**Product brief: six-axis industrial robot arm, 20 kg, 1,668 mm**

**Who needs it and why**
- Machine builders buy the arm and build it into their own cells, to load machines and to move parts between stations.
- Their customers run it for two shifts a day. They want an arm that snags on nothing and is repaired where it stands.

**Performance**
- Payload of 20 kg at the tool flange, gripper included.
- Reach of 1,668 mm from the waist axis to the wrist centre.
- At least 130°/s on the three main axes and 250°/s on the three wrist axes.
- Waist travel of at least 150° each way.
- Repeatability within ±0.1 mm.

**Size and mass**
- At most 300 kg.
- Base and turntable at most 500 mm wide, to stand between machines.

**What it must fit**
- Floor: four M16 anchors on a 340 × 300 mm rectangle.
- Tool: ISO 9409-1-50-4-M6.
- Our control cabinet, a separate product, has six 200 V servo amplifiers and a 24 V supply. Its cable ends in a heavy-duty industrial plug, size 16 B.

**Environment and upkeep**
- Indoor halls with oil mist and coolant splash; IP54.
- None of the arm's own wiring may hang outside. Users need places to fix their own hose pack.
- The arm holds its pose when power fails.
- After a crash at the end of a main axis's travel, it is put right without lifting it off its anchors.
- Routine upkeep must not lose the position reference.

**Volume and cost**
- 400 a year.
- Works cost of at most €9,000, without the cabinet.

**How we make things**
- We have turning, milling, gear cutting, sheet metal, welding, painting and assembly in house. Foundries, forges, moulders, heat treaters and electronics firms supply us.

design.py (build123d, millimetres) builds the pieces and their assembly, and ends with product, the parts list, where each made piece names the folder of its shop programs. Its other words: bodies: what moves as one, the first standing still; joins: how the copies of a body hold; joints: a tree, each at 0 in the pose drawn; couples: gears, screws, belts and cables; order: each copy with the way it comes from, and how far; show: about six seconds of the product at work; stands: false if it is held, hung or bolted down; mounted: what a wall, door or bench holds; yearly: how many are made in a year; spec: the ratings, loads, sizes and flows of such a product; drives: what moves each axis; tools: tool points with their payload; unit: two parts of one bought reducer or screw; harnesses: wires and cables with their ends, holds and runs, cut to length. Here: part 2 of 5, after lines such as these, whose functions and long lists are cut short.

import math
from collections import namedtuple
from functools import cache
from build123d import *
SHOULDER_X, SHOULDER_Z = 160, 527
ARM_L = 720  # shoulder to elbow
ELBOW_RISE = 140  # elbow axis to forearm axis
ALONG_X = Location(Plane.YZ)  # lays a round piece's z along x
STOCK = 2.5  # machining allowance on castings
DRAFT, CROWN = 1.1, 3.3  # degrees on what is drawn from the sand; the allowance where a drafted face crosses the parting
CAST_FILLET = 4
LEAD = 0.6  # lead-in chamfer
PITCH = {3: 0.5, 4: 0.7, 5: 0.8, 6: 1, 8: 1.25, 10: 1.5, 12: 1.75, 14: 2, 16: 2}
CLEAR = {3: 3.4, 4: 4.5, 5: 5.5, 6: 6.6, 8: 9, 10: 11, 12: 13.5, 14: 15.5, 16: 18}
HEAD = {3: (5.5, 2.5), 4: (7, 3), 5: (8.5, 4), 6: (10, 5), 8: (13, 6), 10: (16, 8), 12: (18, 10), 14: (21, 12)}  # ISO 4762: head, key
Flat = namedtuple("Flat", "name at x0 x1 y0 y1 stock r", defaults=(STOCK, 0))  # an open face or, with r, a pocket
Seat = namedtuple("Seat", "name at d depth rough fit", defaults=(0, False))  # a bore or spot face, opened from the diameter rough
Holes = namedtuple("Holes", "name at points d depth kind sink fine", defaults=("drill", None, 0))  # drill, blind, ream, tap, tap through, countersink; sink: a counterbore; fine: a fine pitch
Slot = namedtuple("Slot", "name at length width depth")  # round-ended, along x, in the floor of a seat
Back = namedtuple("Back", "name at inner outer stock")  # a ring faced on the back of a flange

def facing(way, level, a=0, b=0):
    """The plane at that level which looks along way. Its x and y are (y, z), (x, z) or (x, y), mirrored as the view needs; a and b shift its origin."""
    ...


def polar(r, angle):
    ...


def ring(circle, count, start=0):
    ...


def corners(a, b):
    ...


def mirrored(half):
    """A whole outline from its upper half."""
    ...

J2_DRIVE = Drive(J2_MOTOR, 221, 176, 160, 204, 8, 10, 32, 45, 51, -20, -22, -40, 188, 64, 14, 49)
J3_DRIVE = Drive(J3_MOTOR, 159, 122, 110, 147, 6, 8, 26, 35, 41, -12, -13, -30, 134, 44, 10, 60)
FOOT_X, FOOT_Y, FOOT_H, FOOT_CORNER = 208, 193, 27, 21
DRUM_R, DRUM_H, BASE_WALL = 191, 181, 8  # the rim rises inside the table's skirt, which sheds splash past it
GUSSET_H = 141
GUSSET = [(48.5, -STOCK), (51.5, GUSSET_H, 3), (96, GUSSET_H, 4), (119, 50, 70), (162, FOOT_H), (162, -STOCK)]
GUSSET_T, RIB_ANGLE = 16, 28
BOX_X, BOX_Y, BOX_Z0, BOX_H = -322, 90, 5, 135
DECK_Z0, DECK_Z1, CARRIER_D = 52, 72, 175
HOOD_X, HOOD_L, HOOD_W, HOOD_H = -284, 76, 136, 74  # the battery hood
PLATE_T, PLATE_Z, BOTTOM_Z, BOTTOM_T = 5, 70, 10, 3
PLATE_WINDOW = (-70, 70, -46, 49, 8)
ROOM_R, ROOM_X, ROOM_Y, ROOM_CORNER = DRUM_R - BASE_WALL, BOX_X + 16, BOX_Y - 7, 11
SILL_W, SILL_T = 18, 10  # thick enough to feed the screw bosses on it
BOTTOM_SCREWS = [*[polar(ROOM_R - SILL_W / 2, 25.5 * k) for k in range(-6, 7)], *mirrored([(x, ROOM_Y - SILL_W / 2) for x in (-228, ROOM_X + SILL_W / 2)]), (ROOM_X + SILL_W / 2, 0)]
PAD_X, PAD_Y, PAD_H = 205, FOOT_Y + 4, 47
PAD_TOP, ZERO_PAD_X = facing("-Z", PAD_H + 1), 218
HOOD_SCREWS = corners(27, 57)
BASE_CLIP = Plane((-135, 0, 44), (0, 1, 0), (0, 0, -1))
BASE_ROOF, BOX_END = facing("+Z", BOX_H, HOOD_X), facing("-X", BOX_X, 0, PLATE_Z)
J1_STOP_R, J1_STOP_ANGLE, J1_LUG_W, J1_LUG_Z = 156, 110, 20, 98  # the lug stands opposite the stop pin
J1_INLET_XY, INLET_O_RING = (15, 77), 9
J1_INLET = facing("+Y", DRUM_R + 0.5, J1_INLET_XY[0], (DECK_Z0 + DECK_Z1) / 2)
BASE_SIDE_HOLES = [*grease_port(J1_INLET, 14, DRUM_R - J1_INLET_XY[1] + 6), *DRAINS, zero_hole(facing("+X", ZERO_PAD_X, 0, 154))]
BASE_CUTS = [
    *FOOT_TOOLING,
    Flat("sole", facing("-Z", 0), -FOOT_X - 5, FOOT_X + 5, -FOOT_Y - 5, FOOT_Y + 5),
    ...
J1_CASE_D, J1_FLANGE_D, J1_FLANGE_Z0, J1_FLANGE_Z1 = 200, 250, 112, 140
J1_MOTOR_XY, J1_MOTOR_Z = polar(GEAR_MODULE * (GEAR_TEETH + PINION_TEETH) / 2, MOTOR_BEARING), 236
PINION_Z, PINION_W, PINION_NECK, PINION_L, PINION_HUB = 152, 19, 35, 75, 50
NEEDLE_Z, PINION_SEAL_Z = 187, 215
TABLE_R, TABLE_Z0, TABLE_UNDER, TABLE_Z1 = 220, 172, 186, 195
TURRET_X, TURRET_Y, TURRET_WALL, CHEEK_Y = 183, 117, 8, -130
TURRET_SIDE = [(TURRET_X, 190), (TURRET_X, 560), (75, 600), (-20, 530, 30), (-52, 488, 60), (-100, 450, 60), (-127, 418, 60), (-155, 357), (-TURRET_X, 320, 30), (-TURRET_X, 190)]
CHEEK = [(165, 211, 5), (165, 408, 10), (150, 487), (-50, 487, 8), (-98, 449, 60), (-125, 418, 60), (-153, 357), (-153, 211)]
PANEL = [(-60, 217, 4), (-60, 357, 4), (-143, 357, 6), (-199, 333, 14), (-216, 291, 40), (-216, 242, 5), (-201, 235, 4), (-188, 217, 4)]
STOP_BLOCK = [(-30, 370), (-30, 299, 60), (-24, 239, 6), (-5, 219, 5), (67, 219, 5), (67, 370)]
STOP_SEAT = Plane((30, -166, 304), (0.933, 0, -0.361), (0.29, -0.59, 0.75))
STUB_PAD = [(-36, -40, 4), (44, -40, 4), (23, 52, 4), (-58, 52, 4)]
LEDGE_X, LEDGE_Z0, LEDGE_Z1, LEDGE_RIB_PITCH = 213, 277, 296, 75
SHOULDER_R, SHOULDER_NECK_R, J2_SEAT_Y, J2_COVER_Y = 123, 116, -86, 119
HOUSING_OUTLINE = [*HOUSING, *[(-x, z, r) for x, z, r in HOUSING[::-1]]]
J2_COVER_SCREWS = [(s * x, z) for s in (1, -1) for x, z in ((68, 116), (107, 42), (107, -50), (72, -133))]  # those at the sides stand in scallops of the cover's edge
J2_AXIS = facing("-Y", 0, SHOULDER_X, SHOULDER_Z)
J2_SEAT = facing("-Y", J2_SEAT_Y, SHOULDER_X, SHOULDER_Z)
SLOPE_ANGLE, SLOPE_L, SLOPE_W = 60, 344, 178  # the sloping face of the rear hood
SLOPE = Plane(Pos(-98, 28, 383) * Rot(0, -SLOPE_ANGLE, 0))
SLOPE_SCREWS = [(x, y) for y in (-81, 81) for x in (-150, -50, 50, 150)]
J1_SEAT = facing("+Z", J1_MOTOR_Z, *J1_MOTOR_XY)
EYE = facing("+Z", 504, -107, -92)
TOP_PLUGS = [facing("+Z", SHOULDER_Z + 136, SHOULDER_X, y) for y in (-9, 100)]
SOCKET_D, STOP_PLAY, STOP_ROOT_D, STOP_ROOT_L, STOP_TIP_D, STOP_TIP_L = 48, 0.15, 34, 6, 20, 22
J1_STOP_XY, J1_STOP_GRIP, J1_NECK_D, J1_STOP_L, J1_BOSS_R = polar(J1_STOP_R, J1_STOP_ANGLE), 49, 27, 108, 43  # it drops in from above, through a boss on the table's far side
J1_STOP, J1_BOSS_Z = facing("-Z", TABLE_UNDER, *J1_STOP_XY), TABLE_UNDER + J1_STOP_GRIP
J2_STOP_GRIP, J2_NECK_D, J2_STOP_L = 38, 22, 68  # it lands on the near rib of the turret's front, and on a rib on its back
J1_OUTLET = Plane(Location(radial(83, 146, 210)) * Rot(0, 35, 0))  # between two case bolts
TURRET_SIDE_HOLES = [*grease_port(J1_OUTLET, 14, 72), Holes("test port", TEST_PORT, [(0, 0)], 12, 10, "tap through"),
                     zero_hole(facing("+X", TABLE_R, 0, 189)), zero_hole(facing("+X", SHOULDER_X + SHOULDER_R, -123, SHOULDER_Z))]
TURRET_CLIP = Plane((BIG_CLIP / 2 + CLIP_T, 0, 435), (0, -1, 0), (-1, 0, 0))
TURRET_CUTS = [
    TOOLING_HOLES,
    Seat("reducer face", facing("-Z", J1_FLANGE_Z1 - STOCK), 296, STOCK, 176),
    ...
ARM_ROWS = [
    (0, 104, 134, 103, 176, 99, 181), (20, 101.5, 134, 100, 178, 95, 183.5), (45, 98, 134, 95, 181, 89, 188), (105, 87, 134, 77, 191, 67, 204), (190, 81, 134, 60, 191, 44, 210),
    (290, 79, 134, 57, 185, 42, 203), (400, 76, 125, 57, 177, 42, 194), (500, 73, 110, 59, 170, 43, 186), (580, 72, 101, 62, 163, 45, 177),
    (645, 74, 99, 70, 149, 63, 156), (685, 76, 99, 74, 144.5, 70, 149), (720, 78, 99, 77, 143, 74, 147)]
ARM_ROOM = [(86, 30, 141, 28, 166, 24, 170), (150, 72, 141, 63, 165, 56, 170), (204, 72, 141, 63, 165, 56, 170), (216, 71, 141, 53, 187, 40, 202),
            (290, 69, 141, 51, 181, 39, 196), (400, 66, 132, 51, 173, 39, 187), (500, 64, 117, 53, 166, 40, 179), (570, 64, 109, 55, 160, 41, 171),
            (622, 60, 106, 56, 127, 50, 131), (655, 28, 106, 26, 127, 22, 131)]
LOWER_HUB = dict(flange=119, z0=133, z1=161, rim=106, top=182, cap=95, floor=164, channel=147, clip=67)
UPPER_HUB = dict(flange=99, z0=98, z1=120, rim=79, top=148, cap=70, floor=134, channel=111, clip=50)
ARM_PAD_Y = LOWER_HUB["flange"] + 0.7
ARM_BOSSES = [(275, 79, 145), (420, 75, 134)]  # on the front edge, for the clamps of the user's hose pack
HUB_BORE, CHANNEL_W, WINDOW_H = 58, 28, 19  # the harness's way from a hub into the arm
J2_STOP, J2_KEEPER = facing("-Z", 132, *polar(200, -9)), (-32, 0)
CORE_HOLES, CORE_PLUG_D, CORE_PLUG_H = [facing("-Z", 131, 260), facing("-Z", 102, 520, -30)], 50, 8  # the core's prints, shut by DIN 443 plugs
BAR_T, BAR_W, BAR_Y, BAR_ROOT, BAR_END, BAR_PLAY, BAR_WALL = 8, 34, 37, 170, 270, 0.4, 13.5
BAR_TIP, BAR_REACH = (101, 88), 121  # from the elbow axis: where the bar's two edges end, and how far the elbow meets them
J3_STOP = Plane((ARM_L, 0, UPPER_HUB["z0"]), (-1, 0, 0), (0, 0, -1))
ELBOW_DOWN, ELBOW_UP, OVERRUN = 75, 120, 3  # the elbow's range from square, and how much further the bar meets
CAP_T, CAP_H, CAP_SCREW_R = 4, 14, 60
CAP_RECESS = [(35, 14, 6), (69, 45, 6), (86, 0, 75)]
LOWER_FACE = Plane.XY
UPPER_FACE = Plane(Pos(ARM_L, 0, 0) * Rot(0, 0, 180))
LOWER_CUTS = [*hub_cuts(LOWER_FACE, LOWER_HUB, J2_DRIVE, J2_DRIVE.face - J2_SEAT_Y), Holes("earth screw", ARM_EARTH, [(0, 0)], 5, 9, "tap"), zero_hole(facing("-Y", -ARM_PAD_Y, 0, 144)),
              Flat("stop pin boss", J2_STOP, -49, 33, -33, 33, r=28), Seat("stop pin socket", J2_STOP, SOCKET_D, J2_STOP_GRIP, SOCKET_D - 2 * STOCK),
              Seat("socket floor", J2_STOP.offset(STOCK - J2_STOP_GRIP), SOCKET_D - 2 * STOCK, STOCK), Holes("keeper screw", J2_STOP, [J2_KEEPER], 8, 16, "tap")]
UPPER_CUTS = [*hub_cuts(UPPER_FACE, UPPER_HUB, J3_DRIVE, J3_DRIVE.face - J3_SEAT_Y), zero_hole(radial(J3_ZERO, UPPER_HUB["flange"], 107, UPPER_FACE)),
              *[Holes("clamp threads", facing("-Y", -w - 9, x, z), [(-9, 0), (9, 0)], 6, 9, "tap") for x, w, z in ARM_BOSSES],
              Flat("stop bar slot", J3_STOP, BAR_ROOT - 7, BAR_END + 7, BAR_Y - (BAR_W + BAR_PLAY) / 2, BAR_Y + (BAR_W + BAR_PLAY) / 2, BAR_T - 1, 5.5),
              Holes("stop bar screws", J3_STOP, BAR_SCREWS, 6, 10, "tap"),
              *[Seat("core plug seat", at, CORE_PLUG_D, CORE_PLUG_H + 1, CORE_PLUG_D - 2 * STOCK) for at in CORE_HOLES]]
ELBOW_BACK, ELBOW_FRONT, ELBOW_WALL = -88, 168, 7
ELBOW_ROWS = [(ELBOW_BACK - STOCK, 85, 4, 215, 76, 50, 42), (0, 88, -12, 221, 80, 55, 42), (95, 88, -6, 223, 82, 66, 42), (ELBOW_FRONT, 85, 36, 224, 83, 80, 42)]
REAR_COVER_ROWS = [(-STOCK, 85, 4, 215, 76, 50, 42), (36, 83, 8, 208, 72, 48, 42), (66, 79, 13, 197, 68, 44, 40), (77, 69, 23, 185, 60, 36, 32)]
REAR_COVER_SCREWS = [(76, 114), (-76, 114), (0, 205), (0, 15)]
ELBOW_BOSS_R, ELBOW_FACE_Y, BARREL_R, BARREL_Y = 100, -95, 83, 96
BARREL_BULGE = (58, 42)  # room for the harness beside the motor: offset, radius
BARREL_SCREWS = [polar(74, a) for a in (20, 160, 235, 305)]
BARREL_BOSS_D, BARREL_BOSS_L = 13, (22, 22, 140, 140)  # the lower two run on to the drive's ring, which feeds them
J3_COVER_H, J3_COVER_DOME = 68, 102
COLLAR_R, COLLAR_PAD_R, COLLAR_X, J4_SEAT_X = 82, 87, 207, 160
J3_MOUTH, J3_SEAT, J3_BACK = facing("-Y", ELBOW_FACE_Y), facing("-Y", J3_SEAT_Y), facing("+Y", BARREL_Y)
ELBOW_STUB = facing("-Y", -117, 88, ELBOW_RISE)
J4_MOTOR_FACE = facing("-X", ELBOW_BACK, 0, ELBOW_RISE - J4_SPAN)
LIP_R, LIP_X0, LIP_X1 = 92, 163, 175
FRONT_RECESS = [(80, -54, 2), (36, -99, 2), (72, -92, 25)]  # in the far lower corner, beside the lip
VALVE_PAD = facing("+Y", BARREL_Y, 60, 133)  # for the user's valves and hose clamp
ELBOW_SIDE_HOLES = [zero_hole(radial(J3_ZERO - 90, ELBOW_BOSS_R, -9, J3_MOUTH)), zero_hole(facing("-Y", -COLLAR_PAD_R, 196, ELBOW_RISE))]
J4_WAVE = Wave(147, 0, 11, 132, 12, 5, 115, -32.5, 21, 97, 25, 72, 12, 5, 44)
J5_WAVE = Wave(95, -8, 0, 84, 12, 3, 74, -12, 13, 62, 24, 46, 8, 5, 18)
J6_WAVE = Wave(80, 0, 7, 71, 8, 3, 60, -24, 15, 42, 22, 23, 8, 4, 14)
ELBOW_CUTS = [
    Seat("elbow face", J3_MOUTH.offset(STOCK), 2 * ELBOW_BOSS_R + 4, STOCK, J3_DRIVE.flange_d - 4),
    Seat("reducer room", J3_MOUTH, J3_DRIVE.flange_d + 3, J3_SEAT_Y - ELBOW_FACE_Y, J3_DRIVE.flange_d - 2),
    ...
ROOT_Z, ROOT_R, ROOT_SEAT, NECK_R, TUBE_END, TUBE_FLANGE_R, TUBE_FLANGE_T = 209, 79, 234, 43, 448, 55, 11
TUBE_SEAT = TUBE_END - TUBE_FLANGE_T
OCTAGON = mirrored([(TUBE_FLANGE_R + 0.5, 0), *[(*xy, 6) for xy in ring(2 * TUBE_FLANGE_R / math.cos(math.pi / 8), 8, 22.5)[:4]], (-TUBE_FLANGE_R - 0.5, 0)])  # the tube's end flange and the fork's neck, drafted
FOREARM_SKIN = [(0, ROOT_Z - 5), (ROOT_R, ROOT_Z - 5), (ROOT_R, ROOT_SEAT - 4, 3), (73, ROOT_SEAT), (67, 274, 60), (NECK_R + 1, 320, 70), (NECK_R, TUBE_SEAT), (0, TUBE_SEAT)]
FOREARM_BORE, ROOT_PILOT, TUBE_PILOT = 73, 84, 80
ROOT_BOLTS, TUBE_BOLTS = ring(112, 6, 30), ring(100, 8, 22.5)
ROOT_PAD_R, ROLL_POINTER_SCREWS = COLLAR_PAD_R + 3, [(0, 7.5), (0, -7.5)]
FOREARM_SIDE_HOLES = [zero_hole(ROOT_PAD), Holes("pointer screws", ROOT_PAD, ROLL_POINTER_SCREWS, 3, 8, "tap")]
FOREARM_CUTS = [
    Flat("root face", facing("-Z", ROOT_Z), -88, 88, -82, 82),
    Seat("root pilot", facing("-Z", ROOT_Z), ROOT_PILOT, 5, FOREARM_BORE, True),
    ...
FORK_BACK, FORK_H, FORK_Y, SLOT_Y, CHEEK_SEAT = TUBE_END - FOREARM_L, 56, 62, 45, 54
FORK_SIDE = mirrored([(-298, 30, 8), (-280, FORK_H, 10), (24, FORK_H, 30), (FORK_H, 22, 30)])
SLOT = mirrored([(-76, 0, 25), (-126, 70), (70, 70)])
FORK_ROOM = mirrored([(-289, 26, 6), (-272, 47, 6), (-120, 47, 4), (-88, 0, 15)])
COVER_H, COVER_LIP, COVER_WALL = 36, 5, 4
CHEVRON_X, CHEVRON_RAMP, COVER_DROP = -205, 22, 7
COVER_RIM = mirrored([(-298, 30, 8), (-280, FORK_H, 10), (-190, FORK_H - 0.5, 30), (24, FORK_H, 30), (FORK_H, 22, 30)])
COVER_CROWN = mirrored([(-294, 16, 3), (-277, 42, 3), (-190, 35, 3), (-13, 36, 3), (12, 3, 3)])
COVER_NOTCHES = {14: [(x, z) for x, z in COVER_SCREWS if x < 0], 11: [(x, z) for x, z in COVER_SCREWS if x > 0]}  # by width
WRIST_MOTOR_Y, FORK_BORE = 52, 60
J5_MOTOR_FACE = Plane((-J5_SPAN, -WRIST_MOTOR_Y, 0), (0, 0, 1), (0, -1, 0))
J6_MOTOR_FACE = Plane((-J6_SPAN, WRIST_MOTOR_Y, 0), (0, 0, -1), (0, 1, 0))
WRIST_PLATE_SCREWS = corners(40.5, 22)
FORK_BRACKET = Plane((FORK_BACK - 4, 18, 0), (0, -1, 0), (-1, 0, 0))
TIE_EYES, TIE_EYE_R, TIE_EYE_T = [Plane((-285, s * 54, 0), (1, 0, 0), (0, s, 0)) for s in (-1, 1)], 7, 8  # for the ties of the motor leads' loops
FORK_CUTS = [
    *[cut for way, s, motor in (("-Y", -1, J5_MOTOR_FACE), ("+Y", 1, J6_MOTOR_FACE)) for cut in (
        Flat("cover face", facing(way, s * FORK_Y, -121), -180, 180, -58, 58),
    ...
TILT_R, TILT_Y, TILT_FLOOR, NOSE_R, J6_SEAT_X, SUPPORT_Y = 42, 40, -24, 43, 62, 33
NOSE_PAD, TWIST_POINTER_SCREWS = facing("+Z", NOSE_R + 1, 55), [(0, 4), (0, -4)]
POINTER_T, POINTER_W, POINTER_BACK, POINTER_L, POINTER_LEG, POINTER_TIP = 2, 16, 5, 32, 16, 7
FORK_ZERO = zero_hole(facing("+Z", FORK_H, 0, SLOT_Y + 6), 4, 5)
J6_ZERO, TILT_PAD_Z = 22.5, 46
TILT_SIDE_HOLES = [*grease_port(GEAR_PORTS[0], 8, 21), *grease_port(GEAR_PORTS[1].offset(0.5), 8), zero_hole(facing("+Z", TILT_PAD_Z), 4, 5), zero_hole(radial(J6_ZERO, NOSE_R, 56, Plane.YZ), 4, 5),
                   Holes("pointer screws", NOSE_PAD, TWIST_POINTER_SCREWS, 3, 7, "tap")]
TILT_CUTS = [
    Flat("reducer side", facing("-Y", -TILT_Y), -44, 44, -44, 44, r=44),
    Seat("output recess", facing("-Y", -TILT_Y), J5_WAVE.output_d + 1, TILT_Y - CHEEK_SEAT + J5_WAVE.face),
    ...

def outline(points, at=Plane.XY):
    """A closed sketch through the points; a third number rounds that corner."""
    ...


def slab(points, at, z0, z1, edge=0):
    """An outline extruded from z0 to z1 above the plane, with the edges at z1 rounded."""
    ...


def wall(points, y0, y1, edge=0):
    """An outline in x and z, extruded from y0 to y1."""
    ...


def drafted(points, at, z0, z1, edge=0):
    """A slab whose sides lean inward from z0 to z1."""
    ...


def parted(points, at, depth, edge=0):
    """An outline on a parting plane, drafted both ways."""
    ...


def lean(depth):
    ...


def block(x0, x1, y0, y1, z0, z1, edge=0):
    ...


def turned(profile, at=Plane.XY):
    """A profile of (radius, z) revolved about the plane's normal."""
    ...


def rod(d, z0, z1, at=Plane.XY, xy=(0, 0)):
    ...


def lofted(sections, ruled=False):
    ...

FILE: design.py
def blend(builder, shape, r=CAST_FILLET):
    """Adds a shape to the casting that is being built, with a fillet where the two meet."""
    add(shape)
    fillet(builder.edges(Select.NEW), r)


def oblong(x0, x1, y0, y1, r):
    return [(x1, y1, r), (x0, y1, r), (x0, y0, r), (x1, y0, r)]


def pitch_of(holes):
    return holes.fine or PITCH[holes.d]


def tap_drill(holes):
    return round((holes.d - pitch_of(holes)) * 20) / 20


def hole_profile(holes):
    r, depth = holes.d / 2, holes.depth
    mouth = [(0, 0), (r, 0)]
    if holes.sink:
        mouth = [(0, 0), (holes.sink[0] / 2, 0), (holes.sink[0] / 2, -holes.sink[1]), (r, -holes.sink[1])]
    if holes.kind == "countersink":
        mouth = [(0, 0), (holes.sink[0] / 2, 0), (r, r - holes.sink[0] / 2)]
    if holes.kind == "tap":
        core, run_out = tap_drill(holes) / 2, depth + 2 * pitch_of(holes)
        return [*mouth, (r, -depth), (core, -depth), (core, -run_out), (0, -run_out - 0.6 * core)]
    if holes.kind == "ream":
        return [*mouth, (r, -depth - 1), (0, -depth - 1 - 0.6 * r)]
    return [*mouth, (r, -depth), (0, -depth - 0.6 * r * (holes.kind == "blind"))]


def cutters(cut):
    """The solids that a face, seat or group of holes takes away."""
    if isinstance(cut, Holes):
        tool = turned(hole_profile(cut))
        return [Location(cut.at) * Pos(x, y) * tool for x, y in cut.points]
    if isinstance(cut, Flat):
        return [rod(2 * cut.r, 0, cut.stock + 1, cut.at) if 2 * cut.r == cut.x1 - cut.x0 else slab(oblong(*cut[2:6], cut.r), cut.at, 0, cut.stock + 1)]
    if isinstance(cut, Slot):
        with BuildPart(mode=Mode.PRIVATE) as slot:
            with BuildSketch(cut.at):
                SlotOverall(cut.length, cut.width)
            extrude(amount=-cut.depth)
        return [slot.part]
    if isinstance(cut, Back):
        return [turned(oblong(cut.inner / 2, cut.outer / 2, 0, cut.stock + 1, 0), cut.at)]
    if cut.rough < 0:
        r = -cut.rough / 2
        return [turned([(r - LEAD, 0), (cut.d / 2, 0), (cut.d / 2, -cut.depth), (r, -cut.depth), (r, -LEAD)], cut.at)]
    mouth = [(cut.d / 2 + LEAD, 0), (cut.d / 2, -LEAD)] if cut.fit else [(cut.d / 2, 0)]
    return [turned([(0, 0), *mouth, (cut.d / 2, -cut.depth), (0, -cut.depth)], cut.at)]


def finished(blank, cuts):
    """A blank with its faces, then its seats, then its slots and holes."""
    with BuildPart() as part:
        add(blank)
        for kind in (Flat, Back, Seat, Slot, Holes):
            if tools := [tool for cut in cuts if isinstance(cut, kind) for tool in cutters(cut)]:
                add(tools, mode=Mode.SUBTRACT)
    return part.part


# ---------------------------------------------------------------- castings
@cache
def base_skin():
    """Parted at the sole; cores form the box's end and the front pads."""
    with BuildPart() as feet:
        add(drafted([(60, FOOT_Y), (FOOT_X - FOOT_CORNER, FOOT_Y, 3), (FOOT_X, FOOT_Y - FOOT_CORNER, 3), (FOOT_X, 116, 3), (150, 84), (60, 84)], Plane.XY, -STOCK, FOOT_H))
        mirror(about=Plane.XZ)
        mirror(about=Plane.YZ)
    with BuildPart() as gussets:
        add(wall(GUSSET, FOOT_Y - 2 * GUSSET_T, FOOT_Y + 2))
        add(drafted(oblong(40, 170, FOOT_Y - GUSSET_T, FOOT_Y, 0), Plane.XY, -STOCK, 150), mode=Mode.INTERSECT)
        add(drafted(oblong(54, 95, 156, FOOT_Y - 2, 3), Plane.XY, -STOCK, GUSSET_H - 2))  # joins the gusset to the drum
        add(drafted(oblong(44, 72.5, 175, PAD_Y + CROWN, 0), Plane.XY, -STOCK, PAD_H))  # locating pad
        mirror(about=Plane.XZ)
        mirror(about=Plane.YZ)
    with BuildPart() as base:
        rim = DRUM_R - lean(DRUM_H / 2)
        add(turned([(0, -STOCK), (DRUM_R + lean(DRUM_H / 2), -STOCK), (rim, DRUM_H, 2), (0, DRUM_H)]))
        blend(base, feet.part)
        add(gussets.part)
        with BuildPart(mode=Mode.PRIVATE) as rib:
            add(wall([(185, -STOCK), (185, 102), (195, 102, 4), (221, 26), (221.6, -STOCK)], -8, 8))
            add(drafted(oblong(170, 230, -7, 7, 0), Plane.XY, -STOCK, 110), mode=Mode.INTERSECT)
        add([Rot(0, 0, side * RIB_ANGLE) * rib.part for side in (1, -1)])
        add(drafted(mirrored([(150, 100), (182, 92), (198, 40, 60)]), Plane.XY, -STOCK, 23))  # skirt between the front feet
        blend(base, block(185, PAD_X + STOCK, -13, 13, -STOCK, PAD_H))
        blend(base, block(185, ZERO_PAD_X, -11, 11, 141, 167, 2))  # pad of the zero hole
        blend(base, slab([(s * y, z, 5) for s in (1, -1) for y, z in ((BOX_Y + 1.5, BOX_Z0), (BOX_Y - 1, BOX_H - 1))[::s]], Plane.YZ, BOX_X - STOCK, -160), 2)  # rear box
        add(slab(oblong(-HOOD_L / 2 - STOCK, HOOD_L / 2 + 1, -HOOD_W / 2 - 1, HOOD_W / 2 + 1, 4), BASE_ROOF, -4, STOCK))
        for side in (1, -1):  # bosses of the connector plate's middle screws
            add(turned([(0, -STOCK), (9, -STOCK), (9, 27, 4), (0, 27)], facing("+X", BOX_X, side * 85, PLATE_Z)))
        inner = rim - BASE_WALL + 1
        add(turned([(0, DECK_Z1 + 4 + STOCK), (95, DECK_Z1 + 4 + STOCK), (104, DECK_Z1 - 4, 6), (inner - 2.2, DECK_Z1 - 4, 8), (inner + 0.2, DRUM_H + 10), (0, DRUM_H + 10)]), mode=Mode.SUBTRACT)
        blend(base, Rot(0, 0, J1_STOP_ANGLE) * drafted(oblong(-187, 22 - J1_STOP_R, -J1_LUG_W / 2, J1_LUG_W / 2, 3), Plane.XY, 62, J1_LUG_Z), 3)  # waist stop lug
        add(gallery_rib())
    return base.part


def gallery_rib():
    return rod(23, J1_INLET_XY[1] - DRUM_R, -4, J1_INLET)


def wiring_room(inset, z=0):
    """The plan of the wiring room: the drum and the rear box."""
    with BuildSketch(Plane.XY.offset(z)) as sketch:
        Circle(ROOM_R - inset)
        RectangleRounded(-ROOM_X - inset, 2 * (ROOM_Y - inset), ROOM_CORNER, align=(Align.MAX, Align.CENTER))
    return sketch.sketch


@cache
def base_casting():
    with BuildPart() as sill:
        extrude(wiring_room(-4, BOTTOM_Z - STOCK), amount=STOCK + SILL_T)
        extrude(wiring_room(SILL_W), amount=DECK_Z0, mode=Mode.SUBTRACT)
        with Locations(*BOTTOM_SCREWS):
            add(turned([(0, BOTTOM_Z - STOCK), (10.5, BOTTOM_Z - STOCK), (10.5, BOTTOM_Z + 16, 6), (0, BOTTOM_Z + 16)]))
    with BuildPart() as base:
        add(base_skin())
        add(turned([(0, DECK_Z0 - STOCK), (85, DECK_Z0 - STOCK), (94, DECK_Z0 + 4, 6), (ROOM_R, DECK_Z0 + 4, 8), (ROOM_R, -10), (0, -10)]), mode=Mode.SUBTRACT)
        add(rod(54, 0, 100), mode=Mode.SUBTRACT)
        add(block(ROOM_X, -DRUM_R - 1, -ROOM_Y, ROOM_Y, -20, BOX_H - 12, 5), mode=Mode.SUBTRACT)
        add(block(-230, -150, -ROOM_Y, ROOM_Y, -20, DECK_Z0 - 2, 5), mode=Mode.SUBTRACT)  # cable way
        add(slab(oblong(*PLATE_WINDOW), BOX_END, -30, 10), mode=Mode.SUBTRACT)
        add(sill.part)
        blend(base, slab(oblong(-12, 26, -10, 10, 4), BASE_CLIP, -16, 0))
        add(gallery_rib())
    return base.part


LOCATING_HOLES = [Holes("locating pad threads", facing(way, s * PAD_Y), [(x, z) for x in (-58.5, 58.5) for z in (12, 37)], 6, 8, "tap") for way, s in (("-Y", -1), ("+Y", 1))]


def make_base():
    return finished(base_casting(), BASE_CUTS + BASE_SIDE_HOLES + LOCATING_HOLES)


def stop_boss():
    """Holds the waist's stop pin, on the table's far side"""
    (x, y), r = J1_STOP_XY, J1_BOSS_R
    with BuildPart() as boss:
        add(drafted(oblong(x - r - 2, x + r + 2, TABLE_UNDER + 1, J1_BOSS_Z + CROWN, 0), Plane.XZ, 4 - TURRET_Y, -y - r - 2))
        add(slab([(x - r - 1, y - r), (x + r + 1, y - r), (x + r - 1, y + r, 30), (x - r + 1, y + r, 30)], Plane.XY, TABLE_Z0, J1_BOSS_Z + 10), mode=Mode.INTERSECT)
    return boss.part


@cache
def turret_skin():
    """Parted upright through the waist axis: both flanks draw, and cores form the underside, the ribbed front, the shoulder ring and the back."""
    axis = J2_AXIS
    with BuildPart() as body:
        add(wall(TURRET_SIDE, -TURRET_Y, TURRET_Y))
        fillet(body.edges().filter_by(Axis.Z).group_by(Axis.X)[-1], 6)
        add(slab(oblong(-SLOPE_L / 2 - 20, 300, -SLOPE_W / 2 - 3, 200, 0), SLOPE, STOCK, 150), mode=Mode.SUBTRACT)
    with BuildPart() as stop:
        add(drafted(STOP_BLOCK, Plane.XZ, 120, 202, 2.5))
        split(bisect_by=STOP_SEAT.offset(-1.5), keep=Keep.BOTTOM)
        fillet(stop.faces().sort_by(Axis(STOP_SEAT.origin, STOP_SEAT.z_dir))[-1].edges(), 2)
    with BuildPart() as turret:
        add(turned([(0, J1_FLANGE_Z1 - STOCK), (128, J1_FLANGE_Z1 - STOCK), (128.5, TABLE_UNDER, 3), (TABLE_R - 9, TABLE_UNDER, 4), (TABLE_R - 8, TABLE_Z0),
                    (TABLE_R - 1.5, TABLE_Z0), (TABLE_R - 1.5, TABLE_Z0 + 3), (TABLE_R, TABLE_Z0 + 4), (TABLE_R, TABLE_Z1 - 1, 3), (TURRET_Y - 4, TABLE_Z1 + 2.5), (0, TABLE_Z1 + 2.5)]))
        add(body.part)
        add(wall(CHEEK, -110, CHEEK_Y + 0.5, 3))
        add(drafted(PANEL, Plane.XZ, 122, 143, 3))
        blend(turret, stop.part)
        blend(turret, drafted([(60, 220), (112, 220, 4), (112, 263, 4), (60, 284)], Plane.XZ, 120, 161, 3))
        blend(turret, lofted([outline(p, facing("-Y", y)) for y, p in ((-122, [(112, 241, 3), (163, 241, 3), (140, 296, 3), (112, 296, 3)]), (-162, [(121, 241, 3), (150, 241, 3), (136, 278, 3), (121, 278, 3)]))]), 2)
        blend(turret, drafted([(-60, 358, 3), (-21, 358, 3), (-21, 390, 3), (-60, 378, 3)], Plane.XZ, 120, 181, 1.5), 2)
        blend(turret, turned([(0, 20), (SHOULDER_NECK_R, 20), (SHOULDER_R, STOCK - CHEEK_Y), (0, STOCK - CHEEK_Y)], axis), 2)
        add(slab(HOUSING_OUTLINE, axis, -J2_COVER_Y - STOCK, 30, 5))
        for angle, r in ((45, CAST_FILLET), (-53, CAST_FILLET), (135, 2)):  # lugs on the shoulder ring
            blend(turret, slab([(105, 38), (141, 24, 10), (141, -24, 10), (105, -38)], Plane(Location(axis) * Rot(0, 0, angle)), 22, 112, 3), r)
        blend(turret, slab(mirrored([(170, 121), (LEDGE_X - 9, 121, 2), (LEDGE_X, 114, 2)]), Plane.XY, LEDGE_Z0, LEDGE_Z1, 1.5), 2)
        for y in (-LEDGE_RIB_PITCH, 0, LEDGE_RIB_PITCH):
            blend(turret, wall([(178, 230), (191, 232, 3), (LEDGE_X - 4, 286, 10), (191, 341, 3), (178, 343)], y - 6, y + 6))
        blend(turret, rod(38, -90, STOCK, EYE))
        add(Location(EYE) * block(0, 80, -14, 14, -70, -1, 3))  # web in front of the eye
        for at in TOP_PLUGS:
            add(rod(22, -11, 1.5, at))
        blend(turret, rod(84, J1_FLANGE_Z1 - STOCK, 190, xy=J1_MOTOR_XY))  # bulge round the pinion
        add(slab(STUB_PAD, STOP_SEAT, -4, 1.5))
        add(lofted([outline([(60, 255), (111, 255), (111, z, 2), (60, z + 20)], facing("-Y", y)) for y, z in ((-126, 286), (-157, 262))]))  # ramp beside the stub's block
        add(drafted(oblong(131, 137, 222, 244, 2), Plane.XZ, 120, 141, 1.5))
        add(stop_boss())
        add(socket_core(J1_STOP, J1_STOP_GRIP + 10), mode=Mode.SUBTRACT)
        add(wall([(-64, 468), (-50, SHOULDER_Z, 3), (0, SHOULDER_Z), (0, 468)], 9 - LEDGE_RIB_PITCH, -9 - LEDGE_RIB_PITCH, 2))  # rib for the shoulder's stop pin
        add(rod(26, -58, 0, J1_OUTLET))
        add(drafted(oblong(0, 35, 190, 222, 12), Plane.XZ, 4 - TURRET_Y, -139))  # joins that boss to the wall
    return turret.part


@cache
def turret_casting():
    axis, t = J2_AXIS, TURRET_WALL
    with BuildPart() as room:
        add(wall([(TURRET_X - t, TABLE_Z1, 5), (TURRET_X - t, 540), (76, 590), (-14, 524), (-46, 482), (-94, 444), (-120, 413), (-148, 353), (t - TURRET_X, 317), (t - TURRET_X, TABLE_Z1, 5)], t - TURRET_Y, TURRET_Y - t))
        add(slab(oblong(-SLOPE_L / 2, 300, -SLOPE_W / 2 - 3 - t, 200, 0), SLOPE, -17, 150), mode=Mode.SUBTRACT)
        add(slab([(x - math.copysign(t, x), z - math.copysign(t, z), r) for x, z, r in HOUSING_OUTLINE], axis, 22, 13 - J2_COVER_Y))
        add(rod(2 * (SHOULDER_NECK_R - t), 0, 70, axis))
        add(wall([(152, 230, 8), (152, 392, 8), (60, 420), (10, 474, 8), (-46, 474), (-116, 410), (-142, 354), (-142, 230, 8)], -100, CHEEK_Y + t + 0.5))
        for x0, x1, z1, y in ((-14, 54, 252, -190), (40, 103, 256, -151), (-18, 56, 308, -133), (-140, -69, 316, -134)):  # cored out behind the stop block and the panel
            add(wall(oblong(x0, x1, 232, z1, 6), -105, y))
        add(rod(2 * SHOULDER_R - 4, -J2_SEAT_Y - 26, 140, axis), mode=Mode.SUBTRACT)  # the ring that carries the drive
        add(block(TURRET_X - 2 * t, TURRET_X + t, -TURRET_Y, 20 - LEDGE_RIB_PITCH, LEDGE_Z1, 360, 6), mode=Mode.SUBTRACT)  # backs the rib on which the shoulder's stop pin lands
        add(slab(oblong(-158, 158, -72, 73, 6), SLOPE, -30, 10))
        add(slab(oblong(-72, 72, -72, 70, 6), J1_SEAT, -12, 290))  # the motor's way in
        add(slab(oblong(-95, 95, -118, 102, 36), axis, -100, -130))
    with BuildPart() as turret:
        add(turret_skin())
        add(room.part, mode=Mode.SUBTRACT)
        blend(turret, rod(84, 190, J1_MOTOR_Z - 10, xy=J1_MOTOR_XY))  # raised seat of the waist motor
        blend(turret, slab(oblong(-63, 63, -63, 63, 8), J1_SEAT, -16, STOCK))
        blend(turret, slab(oblong(-TURRET_Y + 2, TURRET_Y - 2, -11, 11, 0), TURRET_CLIP, -12, 0))  # cross rib
        add(turned([(0, 130), (91, 130), (91, 176, 3), (32, 176), (32, 200), (0, 200)]), mode=Mode.SUBTRACT)  # gear room
        add(turned([(0, PINION_Z - 3), (27, PINION_Z - 3), (27, NEEDLE_Z - 7), (23.5, NEEDLE_Z - 7), (23.5, 250), (0, 250)], facing("+Z", 0, *J1_MOTOR_XY)), mode=Mode.SUBTRACT)
        add(drive_core(J2_DRIVE, J2_SEAT), mode=Mode.SUBTRACT)
    return turret.part


def socket_core(at, depth):
    """The cored hole for a stop pin."""
    r = SOCKET_D / 2 - STOCK
    return turned([(0, -depth), (r - lean(depth / 2), -depth), (r + lean(depth / 2 + 5), 5), (0, 5)], at)


def drive_core(drive, at):
    """The cored opening for a cycloidal drive."""
    small, large = drive.barrel_d / 2 - STOCK, drive.flange_d / 2 - 1
    return turned([(0, -34), (small, -34), (small, STOCK), (large, STOCK), (large, 50), (0, 50)], at)


def make_turret():
    return finished(turret_casting(), TURRET_CUTS + TURRET_SIDE_HOLES)


def arm_section(x, w0, z0, w1, z1, w2, z2):
    half = [(w0, z0, 3), (w1, z1, 3), (w2, z2, 3)]
    return outline([*half, *[(-w, z, r) for w, z, r in half[::-1]]], Plane.YZ.offset(x))


@cache
def upper_arm_skin():
    """It draws outward from the edge of its inner face."""
    with BuildPart() as arm:
        add(lofted([arm_section(*row) for row in ARM_ROWS]))
        for at, hub in ((LOWER_FACE, LOWER_HUB), (UPPER_FACE, UPPER_HUB)):
            add(turned([(0, hub["z0"] - STOCK), (hub["flange"], hub["z0"] - STOCK), (hub["flange"] - 1, hub["z1"], 4), (hub["rim"] + 1, hub["z1"], 3), (hub["rim"], hub["top"], 3), (0, hub["top"])], at))
        add(block(-22, 22, -ARM_PAD_Y, ARM_PAD_Y, LOWER_HUB["z0"] + 2, LOWER_HUB["z1"] - 5))  # zero hole pads, widened for the vises
        for x, w, z in ARM_BOSSES:
            add(drafted(oblong(x - 16, x + 16, -w - 9, -w + 8, 3), Plane.XY, z - 8, z + 9, 2))
        # the two scoops in which the hub caps lie
        add(lofted([outline(mirrored([(10, 94 + k), (100, 64 + k, 200), (190 + 2 * k, 36 + k, 22)]), Plane.XY.offset(z)) for z, k in ((177, -4), (216, 5))]), mode=Mode.SUBTRACT)
        add(lofted([outline(mirrored([(ARM_L - 6, 68), (650, 57, 200), (x, w, 10)]), Plane.XY.offset(z)) for z, x, w in ((137, 628, 50), (184, 574, 42))]), mode=Mode.SUBTRACT)
        for at in CORE_HOLES:
            add(turned([(0, -12), (CORE_PLUG_D / 2 + 7.5, -12), (CORE_PLUG_D / 2 + 7, 0), (0, 0)], at))
        add(drafted(oblong(-46, 30, -30, 30, 28), J2_STOP, -6, STOCK))
        add(socket_core(J2_STOP, J2_STOP_GRIP - STOCK), mode=Mode.SUBTRACT)
        add(drafted(oblong(BAR_ROOT, BAR_END, BAR_Y - BAR_W / 2 - BAR_WALL, BAR_Y + BAR_W / 2 + BAR_WALL, 4), J3_STOP, -21, BAR_T - 1))
        for at, hub in ((LOWER_FACE, LOWER_HUB), (UPPER_FACE, UPPER_HUB)):
            r, floor = hub["cap"], hub["floor"]
            add(turned([(0, floor + STOCK), (r - 2.5, floor + STOCK), (r - 2, floor + 17), (r + 1, floor + 17), (r + 2.5, floor + 60), (0, floor + 60)], at), mode=Mode.SUBTRACT)
    return arm.part


@cache
def upper_arm_casting():
    with BuildPart() as room:
        add(lofted([arm_section(*row) for row in ARM_ROOM], ruled=True))
        add(slab(oblong(-42, 35, -35, 62, 33), J2_STOP, -J2_STOP_GRIP - 8, 0), mode=Mode.SUBTRACT)  # pillar for the stop pin, joined to three walls
        for at in CORE_HOLES:
            add(rod(CORE_PLUG_D + 14, -12, 0, at), mode=Mode.SUBTRACT)
            add(rod(CORE_PLUG_D - 2 * STOCK, -25, 5, at))
    with BuildPart() as arm:
        add(upper_arm_skin())
        add(room.part, mode=Mode.SUBTRACT)
        for at, hub in ((LOWER_FACE, LOWER_HUB), (UPPER_FACE, UPPER_HUB)):
            r, floor = hub["cap"], hub["floor"]
            add(rod(HUB_BORE, 90, 200, at), mode=Mode.SUBTRACT)
            near, far, w = hub["clip"] - 7, hub["clip"] + 7, CHANNEL_W / 2
            way = [(0, w), (r - 6, w), (r - 6, -w), (far, -w), (far, -23, 3), (near, -23, 3), (near, -w), (0, -w)]
            add(slab(way, at, hub["channel"], floor + 6), mode=Mode.SUBTRACT)  # cable way
            add(slab(oblong(r - 12, r + 10, -w, w, 0), at, hub["channel"], hub["channel"] + WINDOW_H), mode=Mode.SUBTRACT)
    return arm.part


def make_upper_arm():
    return finished(upper_arm_casting(), LOWER_CUTS + UPPER_CUTS)


def elbow_section(at, w, z0, z1, top, near, far, inset=0, keel=False):
    w, z0, z1 = w - inset, z0 + inset, z1 - inset
    return outline([(w, z1, top - inset), (-w, z1, top - inset), (-w, z0, near - inset), *[(0, z0 - lean(w))] * keel, (w, z0, far - inset)], at)


def barrel_section(at, inset=0):
    """The elbow motor's barrel: a circle, drawn out toward the forearm."""
    offset, small = BARREL_BULGE
    slant = math.degrees(math.asin((BARREL_R - small) / offset))
    (x0, y0), (x1, y1) = polar(BARREL_R - inset, slant), polar(small - inset, slant)
    with BuildSketch(at) as sketch:
        with BuildLine():
            ThreePointArc((-x0, y0), (0, inset - BARREL_R), (x0, y0))
            Line((x0, y0), (x1, y1 + offset))
            ThreePointArc((x1, y1 + offset), (0, offset + small - inset), (-x1, y1 + offset))
            Line((-x1, y1 + offset), (-x0, y0))
        make_face()
    return sketch.sketch


def stop_face(angle, side):
    """The face on which the stop bar lands, when the arm has overrun that angle under the forearm's direction."""
    edge = side * BAR_W / 2 - BAR_Y
    return [tuple(Vector(x, y).rotate(Axis.Z, side * OVERRUN - angle))[:2] for x, y in ((75, edge), (BAR_REACH, edge), (BAR_REACH, edge + side * BAR_T))]


STOP_WEB = [*stop_face(90 + ELBOW_UP, -1), (-22, 112, 40), (4, 122, 8), (14, 137, 2), (24, 119, 8), (60, 113, 8), (68, 92), (56, 60), (0, 60)]
STOP_LUG = [*stop_face(90 - ELBOW_DOWN, 1), (96, 2), (70, 0)]


@cache
def elbow_skin():
    """Parted on the forearm's upright middle plane; a core forms the step behind the drive's boss."""
    roll = facing("+X", 0, 0, ELBOW_RISE)
    with BuildPart() as body:
        add(lofted([elbow_section(Plane.YZ.offset(x), *row, keel=True) for x, *row in ELBOW_ROWS]))
        add(parted(oblong(-120, ELBOW_FRONT - 0.5, -50, 250, 0), Plane.XZ, 100), mode=Mode.INTERSECT)
    with BuildPart() as barrel:
        extrude(barrel_section(Plane.XY, -lean(BARREL_Y + 130)), amount=BARREL_Y + 160, dir=(0, 0, 1))
        draft(barrel.faces() - barrel.faces().filter_by(Plane.XY), Plane.XY, DRAFT)
    with BuildPart() as elbow:
        add(body.part)
        blend(elbow, Location(facing("+Y", -130)) * barrel.part, 11)
        add(block(-200, 300, -45, BARREL_Y + STOCK, -200, 300), mode=Mode.INTERSECT)
        add(body.part)
        blend(elbow, turned([(0, STOCK), (34, STOCK), (36, -50), (0, -50)], ELBOW_STUB), 12)
        add(turned([(0, STOCK), (ELBOW_BOSS_R - 1.2, STOCK), (ELBOW_BOSS_R, -56, 10), (BARREL_R - 3, -72), (0, -72)], J3_MOUTH))
        add(turned([(0, LIP_X0 - 2), (COLLAR_R - 2, LIP_X0 - 2), (LIP_R, LIP_X0, 3), (LIP_R, LIP_X1, 2), (COLLAR_R, LIP_X1 + 2, 3), (COLLAR_R - 1, COLLAR_X + STOCK), (0, COLLAR_X + STOCK)], roll))  # collar and its lip
        add(block(172, COLLAR_X - 1, -COLLAR_PAD_R, -76, ELBOW_RISE - 12, ELBOW_RISE + 12, 2))  # pad of the zero hole
        add(drafted(oblong(-30, 30, -20, 20, 6), VALVE_PAD, -16, STOCK))
        add([drafted(stop, Plane.XZ, 66, 2 - ELBOW_FACE_Y) for stop in (STOP_WEB, STOP_LUG)])
        add(drafted(FRONT_RECESS, roll, ELBOW_FRONT + 1, ELBOW_FRONT - 6), mode=Mode.SUBTRACT)
    return elbow.part

@cache
def elbow_casting():
    roll, t = facing("+X", 0, 0, ELBOW_RISE), ELBOW_WALL
    with BuildPart() as room:
        add(lofted([elbow_section(Plane.YZ.offset(x), *row, t) for x, *row in ELBOW_ROWS]))
        add(block(ELBOW_BACK + 17, J4_SEAT_X - 20, -100, 100, -50, 250), mode=Mode.INTERSECT)
        extrude(barrel_section(J3_BACK.offset(10), 6), amount=-(BARREL_Y + 50))
        add(rod(2 * ELBOW_BOSS_R - 24, -24, 60, J3_SEAT), mode=Mode.SUBTRACT)  # the ring that carries the drive
        for xy, length in zip(BARREL_SCREWS, BARREL_BOSS_L):
            add(rod(BARREL_BOSS_D, -length, 12, J3_BACK, xy), mode=Mode.SUBTRACT)
    with BuildPart() as elbow:
        add(elbow_skin())
        add(room.part, mode=Mode.SUBTRACT)
        add(drive_core(J3_DRIVE, J3_SEAT), mode=Mode.SUBTRACT)
        bore = J4_WAVE.body_d / 2 - STOCK
        add(turned([(0, -100), (18.5, -100), (18.5, 120), (bore, 120), (bore, J4_SEAT_X + STOCK), (72.5, J4_SEAT_X + STOCK), (72.5, 220), (0, 220)], roll), mode=Mode.SUBTRACT)
        add(slab([(33, 32, 6), (-38, 32), (-38, 46, 4), (-64, 46, 6), (-64, 0, 8), (-44, -33, 6), (33, -33, 6)], J4_MOTOR_FACE, -25, 10), mode=Mode.SUBTRACT)  # window for motor and harness
    return elbow.part


def make_elbow_housing():
    return finished(elbow_casting(), ELBOW_CUTS + ELBOW_SIDE_HOLES)


@cache
def forearm_skin():
    """Parted along its axis; two pockets draw, and the other four are cored."""
    with BuildPart() as flange:
        add(slab(OCTAGON, Plane.XY, TUBE_SEAT - 5, TUBE_END + 5))
        add(parted(oblong(-70, 70, TUBE_SEAT - CROWN, TUBE_END + CROWN, 0), Plane.XZ, 70), mode=Mode.INTERSECT)
    with BuildPart() as tube:
        add(turned(FOREARM_SKIN))
        add(parted(oblong(-90, 90, ROOT_Z - CROWN, TUBE_END, 0), Plane.XZ, 90), mode=Mode.INTERSECT)
        add(flange.part)
        add(parted(oblong(-ROOT_PAD_R, -70, ROOT_Z + 1, ROOT_SEAT - 3, 3), Plane.XZ, 13, 2))  # pad of the zero hole
        floor = Plane(Pos(ROOT_R, 0, ROOT_SEAT) * Rot(0, 2, 0) * Pos(-ROOT_R, 0, 0))
        pocket = lofted([outline([(46.5, -v, 4), (90, -w), (90, w), (46.5, v, 4)], at) for at, v, w in ((floor, 9, 27), (Plane.XY.offset(330), 4.5, 14))])
        with PolarLocations(0, len(ROOT_BOLTS), 30):
            add(pocket, mode=Mode.SUBTRACT)
    return tube.part


@cache
def forearm_casting():
    return shell(forearm_skin(), rod(FOREARM_BORE, ROOT_Z - 10, TUBE_END + 10))


def make_forearm_tube():
    return finished(forearm_casting(), FOREARM_CUTS + FOREARM_SIDE_HOLES)


@cache
def fork_skin():
    """Parted through both axes."""
    with BuildPart() as slot:
        add([drafted(mirrored([(-130, 33), (-72, SLOT_Y + 1, 60), (80, SLOT_Y + 1)]), Plane.XY, side * 60, 0) for side in (1, -1)])
        add(wall(SLOT, -FORK_Y, FORK_Y), mode=Mode.INTERSECT)
    with BuildPart() as fork:
        add(wall([(FORK_SIDE[0][0] - lean(FORK_SIDE[0][1]), 0), *FORK_SIDE], -70, 70))
        add(slab(OCTAGON, Plane.YZ, FORK_BACK - 10, -278))
        add(parted(oblong(FORK_BACK - 4 - CROWN, 70, -FORK_Y - CROWN, FORK_Y + CROWN, 0), Plane.XY, 60), mode=Mode.INTERSECT)
        add(slot.part, mode=Mode.SUBTRACT)
    return fork.part


@cache
def fork_casting():
    with BuildPart() as neck:
        add(turned([(0, -345), (FORK_BORE / 2, -345), (FORK_BORE / 2, -311), (42, -275), (0, -275)], Plane(ALONG_X * Rot(0, 0, 90))))
        add(slab(oblong(-16, 6, -7, 7, 3), FORK_BRACKET, -16, 20), mode=Mode.SUBTRACT)
        fillet(neck.edges(Select.NEW).filter_by_position(Axis.X, -340, 0), 3)
    with BuildPart() as fork:
        add(fork_skin())
        add([wall(FORK_ROOM, -70, 70), neck.part], mode=Mode.SUBTRACT)
        for motor in (J5_MOTOR_FACE, J6_MOTOR_FACE):
            for x, y in WRIST_PLATE_SCREWS:
                add(slab(oblong(*sorted((x * 0.85, x * 1.25)), y - 6, y + 6, 3), motor, -16, STOCK))
        add([slab(oblong(-TIE_EYE_R - 2, TIE_EYE_R, -TIE_EYE_R, TIE_EYE_R, 4), eye, -TIE_EYE_T, 0) for eye in TIE_EYES])
        add(rod(J5_WAVE.body_d - 5, -70, 70, Plane.XZ), mode=Mode.SUBTRACT)
    return fork.part


def make_wrist_fork():
    return finished(fork_casting(), [*FORK_CUTS, FORK_ZERO])


@cache
def tilt_skin():
    """Parted through both axes."""
    with BuildPart() as body:
        add(rod(2 * TILT_R, -50, 50, Plane.XZ))
        add(turned([(0, 30), (33, 30), (NOSE_R, 48, 3), (NOSE_R, 70), (0, 70)], Plane.YZ))
        add(parted(oblong(-50, J6_SEAT_X + CROWN, -TILT_Y - CROWN, TILT_Y + CROWN, 0), Plane.XY, 50), mode=Mode.INTERSECT)
        add(parted(oblong(0, 50, -33, 33, 9), Plane.XY, 39, 8))
        add(parted(oblong(-34, 25, -18, 18, 4), Plane.XY, TILT_PAD_Z, 3))  # pads above and below
        add(drafted(oblong(-POINTER_BACK - 1, POINTER_BACK + 1, -POINTER_W / 2 - 1, POINTER_W / 2 + 1, 2), NOSE_PAD, -5, 0))
    return body.part


@cache
def tilt_casting():
    with BuildPart() as body:
        add(tilt_skin())
        add(rod(55, TILT_FLOOR + STOCK, 50, facing("+Y", 0)), mode=Mode.SUBTRACT)
        add(rod(J5_WAVE.output_d - 2 * STOCK, CHEEK_SEAT - J5_WAVE.face + STOCK, 50, Plane.XZ), mode=Mode.SUBTRACT)
        add([rod(35, 20, 70, Plane.YZ), rod(J6_WAVE.body_d - 2 * STOCK, 40, 70, Plane.YZ)], mode=Mode.SUBTRACT)
    return body.part


def make_tilt_body():
    return finished(tilt_casting(), TILT_CUTS + TILT_SIDE_HOLES)


# ---------------------------------------------------------------- covers: each is a skin less a room, with its joint face on z = 0
def shell(skin, room):
    with BuildPart() as cover:
        add(skin)
        add(room, mode=Mode.SUBTRACT)
    return cover.part


def sunk_holes(points, size, top, seat, recess=0):
    """A cover's screw holes, counterbored from the height top down to seat."""
    return Holes("screw holes", Plane.XY.offset(top), points, CLEAR[size], top, sink=(recess or HEAD[size][0] + 2.5, top - seat))


def cover_cuts(extent, *holes):
    return [Flat("joint face", facing("-Z", 0), *extent), sunk_holes(*holes)]


def columns(points, d, height):
    """Leaves screw columns standing in the room that is being built."""
    for xy in points:
        add(rod(d, -10, height, xy=xy), mode=Mode.SUBTRACT)


def battery_hood_forms():
    a, b = HOOD_L / 2, HOOD_W / 2
    with BuildPart() as skin:
        loft([outline(oblong(k - a, a - k, k - b, b - k, 5), Plane.XY.offset(z)) for z, k in ((-STOCK, 0), (HOOD_H, 1.5))])
        fillet(skin.faces().sort_by(Axis.Z)[-1].edges(), 3)
    with BuildPart() as room:
        loft([outline(oblong(k - a, a - k - 4, k - b, b - k, 3), Plane.XY.offset(z)) for z, k in ((-STOCK, 4), (HOOD_H - 4, 5.5))])
        columns([(x * 1.08, y * 1.04) for x, y in HOOD_SCREWS], 21, HOOD_H)
    return skin.part, room.part


BATTERY_HOOD_SEAT, FLANGE_SEAT, SHOULDER_COVER_SEAT, ELBOW_COVER_SEAT, REAR_COVER_SEAT = 41, 8, 5, 50, 30  # where the screw heads bear, over the joint face
BLANK_FACE = facing("+X", HOOD_L / 2 - 3, 0, HOOD_H / 2)
BLANK_SCREWS = corners(42, 26)
BATTERY_HOOD_CUTS = [*cover_cuts((-HOOD_L / 2 - 2, HOOD_L / 2 + 2, -HOOD_W / 2 - 2, HOOD_W / 2 + 2), HOOD_SCREWS, 5, HOOD_H, BATTERY_HOOD_SEAT),
                     Flat("outlet face", BLANK_FACE, -70, 70, -40, 40, 3),
                     Holes("outlet", BLANK_FACE, [(0, 0)], 25, 8),
                     Holes("blank screws", BLANK_FACE, BLANK_SCREWS, 3, 8, "tap through")]


def make_battery_hood():
    return finished(shell(*battery_hood_forms()), BATTERY_HOOD_CUTS)


def rear_hood_forms():
    a, b = SLOPE_L / 2, SLOPE_W / 2
    rows = [(6, -165, 163, -77, 77, 11), (58, -100, 130, -66, 76, 14), (88, -44, 86, -50, 75, 14), (94, -30, 72, -40, 68, 12)]
    rooms = [(-STOCK, -160, 158, -72, 72.5, 6), (8, -157, 156, -71, 72, 6), (56, -96, 126, -61, 71, 9), (85, -42, 82, -46, 70.3, 9), (89, -30, 72, -40, 66, 8)]
    flange, dome, room = (lofted([outline(oblong(*row), Plane.XY.offset(z)) for z, *row in table], ruled=True)
                          for table in ([(-STOCK, -a, a, -b, b, 12), (9, 0.5 - a, a - 0.5, 0.5 - b, b - 0.5, 12)], rows, rooms))
    with BuildPart() as skin:
        add([flange, dome])
    return skin.part, room


REAR_HOOD_CUTS = cover_cuts((-SLOPE_L / 2 - 2, SLOPE_L / 2 + 2, -SLOPE_W / 2 - 2, SLOPE_W / 2 + 2), SLOPE_SCREWS, 6, 94, FLANGE_SEAT)


def make_rear_hood():
    return finished(shell(*rear_hood_forms()), REAR_HOOD_CUTS)


def shoulder_cover_forms():
    rows = [(6, -98, 99, -121, 105, 40), (59, -80, 98, -98, 90, 40), (106, -54, 96, -64, 60, 38), (124, -40, 88, -48, 46, 34), (130, -26, 74, -34, 32, 24)]
    with BuildPart() as skin:
        loft([outline([(x - math.copysign(k, x), z - math.copysign(k, z), r) for x, z, r in HOUSING_OUTLINE], Plane.XY.offset(h)) for h, k in ((-STOCK, 1), (13, 2))])
        for x, y in J2_COVER_SCREWS:
            if abs(x) > abs(y):
                add(turned([(0, SHOULDER_COVER_SEAT + 2), (23, SHOULDER_COVER_SEAT + 2, 2), (24, 14), (0, 14)], facing("+Z", 0, x + math.copysign(17, x), y)), mode=Mode.SUBTRACT)
        add(lofted([outline(oblong(*row), Plane.XY.offset(z)) for z, *row in rows], ruled=True))
    heights = (-STOCK, 58, 104, 121, 125)
    return skin.part, lofted([outline(oblong(x0 + 4, x1 - 4, y0 + 4, y1 - 4, r - 4), Plane.XY.offset(z)) for z, (_, x0, x1, y0, y1, r) in zip(heights, rows)], ruled=True)


SHOULDER_COVER_CUTS = cover_cuts((-122, 122, -132, 160), J2_COVER_SCREWS, 6, 13, SHOULDER_COVER_SEAT)


def make_shoulder_motor_cover():
    return finished(shell(*shoulder_cover_forms()), SHOULDER_COVER_CUTS)


def elbow_cover_forms():
    rows = [(-STOCK, 0), (J3_COVER_H - 6, 1.5), (J3_COVER_H, 5), (J3_COVER_DOME - 8, 20), (J3_COVER_DOME, 32)]
    with BuildPart() as room:
        loft([barrel_section(Plane.XY.offset(z), k) for z, k in ((-STOCK, 5), (J3_COVER_H - 7, 6), (J3_COVER_DOME - 11, 23.5), (J3_COVER_DOME - 4.5, 34))], ruled=True)
        columns(BARREL_SCREWS, 16, J3_COVER_DOME)
    return lofted([barrel_section(Plane.XY.offset(z), k) for z, k in rows], ruled=True), room.part


ELBOW_COVER_CUTS = cover_cuts((-86, 86, -104, 86), BARREL_SCREWS, 5, 90, ELBOW_COVER_SEAT)


def make_elbow_motor_cover():
    return finished(shell(*elbow_cover_forms()), ELBOW_COVER_CUTS)


def rear_cover_forms():
    def sections(inset):
        return [elbow_section(Plane.XY.offset(z - inset * (z > 60) * (z - 54) / 23), w, z0, z1, top, far, near, inset) for z, w, z0, z1, top, near, far in REAR_COVER_ROWS]

    with BuildPart() as room:
        loft(sections(4.5), ruled=True)
        columns(REAR_COVER_SCREWS, 28, 90)
    return lofted(sections(0), ruled=True), room.part


REAR_COVER_CUTS = cover_cuts((-88, 88, -218, 0), REAR_COVER_SCREWS, 5, 77, REAR_COVER_SEAT, 20)


def make_elbow_rear_cover():
    return finished(shell(*rear_cover_forms()), REAR_COVER_CUTS)


def cover_inset(points, k):
    return [(x - math.copysign(k, x + 100) * (abs(z) < 35 or x < -270), z - math.copysign(min(k, abs(z) - 2), z), r) for x, z, r in points]


def cover_step(inset):
    """What the crown loses behind its chevron."""
    rows = ((COVER_H - COVER_DROP, CHEVRON_X - CHEVRON_RAMP), (COVER_H, CHEVRON_X))
    return lofted([outline(mirrored([(x + inset / 4, 0), (x + inset / 4 + 43, 60), (-310, 60)]), Plane.XY.offset(z - inset)) for z, x in rows], ruled=True)


def wrist_cover_forms():
    with BuildPart() as skin:
        loft([outline(p, Plane.XY.offset(z)) for z, p in ((-STOCK, COVER_RIM), (COVER_LIP, cover_inset(COVER_RIM, 0.3)), (COVER_H, COVER_CROWN))], ruled=True)
        add(cover_step(0), mode=Mode.SUBTRACT)
    with BuildPart() as room:
        loft([outline(p, Plane.XY.offset(z)) for z, p in ((-STOCK, cover_inset(COVER_RIM, 6)), (COVER_LIP, cover_inset(COVER_RIM, 6.3)), (COVER_H - COVER_WALL, cover_inset(COVER_CROWN, 2.5)))], ruled=True)
        add(cover_step(COVER_WALL), mode=Mode.SUBTRACT)
        for notch, points in COVER_NOTCHES.items():
            columns(points, notch + 6, COVER_H)
    return skin.part, room.part


WRIST_COVER_CUTS = [Flat("joint face", facing("-Z", 0), -300, 58, -58, 58), *[sunk_holes(points, 4, COVER_H, COVER_LIP, notch) for notch, points in COVER_NOTCHES.items()]]


def make_wrist_cover():
    return finished(shell(*wrist_cover_forms()), WRIST_COVER_CUTS)


def shoulder_cap_forms():
    r = LOWER_HUB["cap"]

    def recess(grow, z0, z1):
        sizes = ((z0, grow - 1.5), (z1, grow + 1.5))
        return lofted([outline(mirrored([(60 + (x - 60) * (1 + k / 26), y * (1 + k / 36), c + k) for x, y, c in CAP_RECESS]), Plane.XY.offset(z)) for z, k in sizes])

    dent, bump = recess(0, CAP_T, CAP_H + 1), recess(4, -STOCK - 1, CAP_H)
    with BuildPart() as skin:
        add(turned([(0, -STOCK), (r, -STOCK), (r - 0.4, CAP_H, 1.5), (0, CAP_H)]))
        with PolarLocations(0, 3):
            add(dent, mode=Mode.SUBTRACT)
    with BuildPart() as room:
        add(rod(2 * r - 10, -STOCK, CAP_H - CAP_T))
        with PolarLocations(0, 3):
            add(bump, mode=Mode.SUBTRACT)
    return skin.part, room.part


CAP_SCREWS = Holes("screw holes", Plane.XY.offset(CAP_T), ring(2 * CAP_SCREW_R, 3), CLEAR[4], CAP_T, "countersink", (9.2, 0))
SHOULDER_CAP_CUTS = [Flat("joint face", facing("-Z", 0), -97, 97, -97, 97), Seat("cable notch", facing("-Z", 0, *polar(LOWER_HUB["cap"] - 1, -J2_DRIVE.turn)), 24, 6), CAP_SCREWS]


def make_shoulder_cap():
    return finished(shell(*shoulder_cap_forms()), SHOULDER_CAP_CUTS)


def make_elbow_cap():
    return finished(rod(2 * UPPER_HUB["cap"], 0, CAP_T), [CAP_SCREWS])
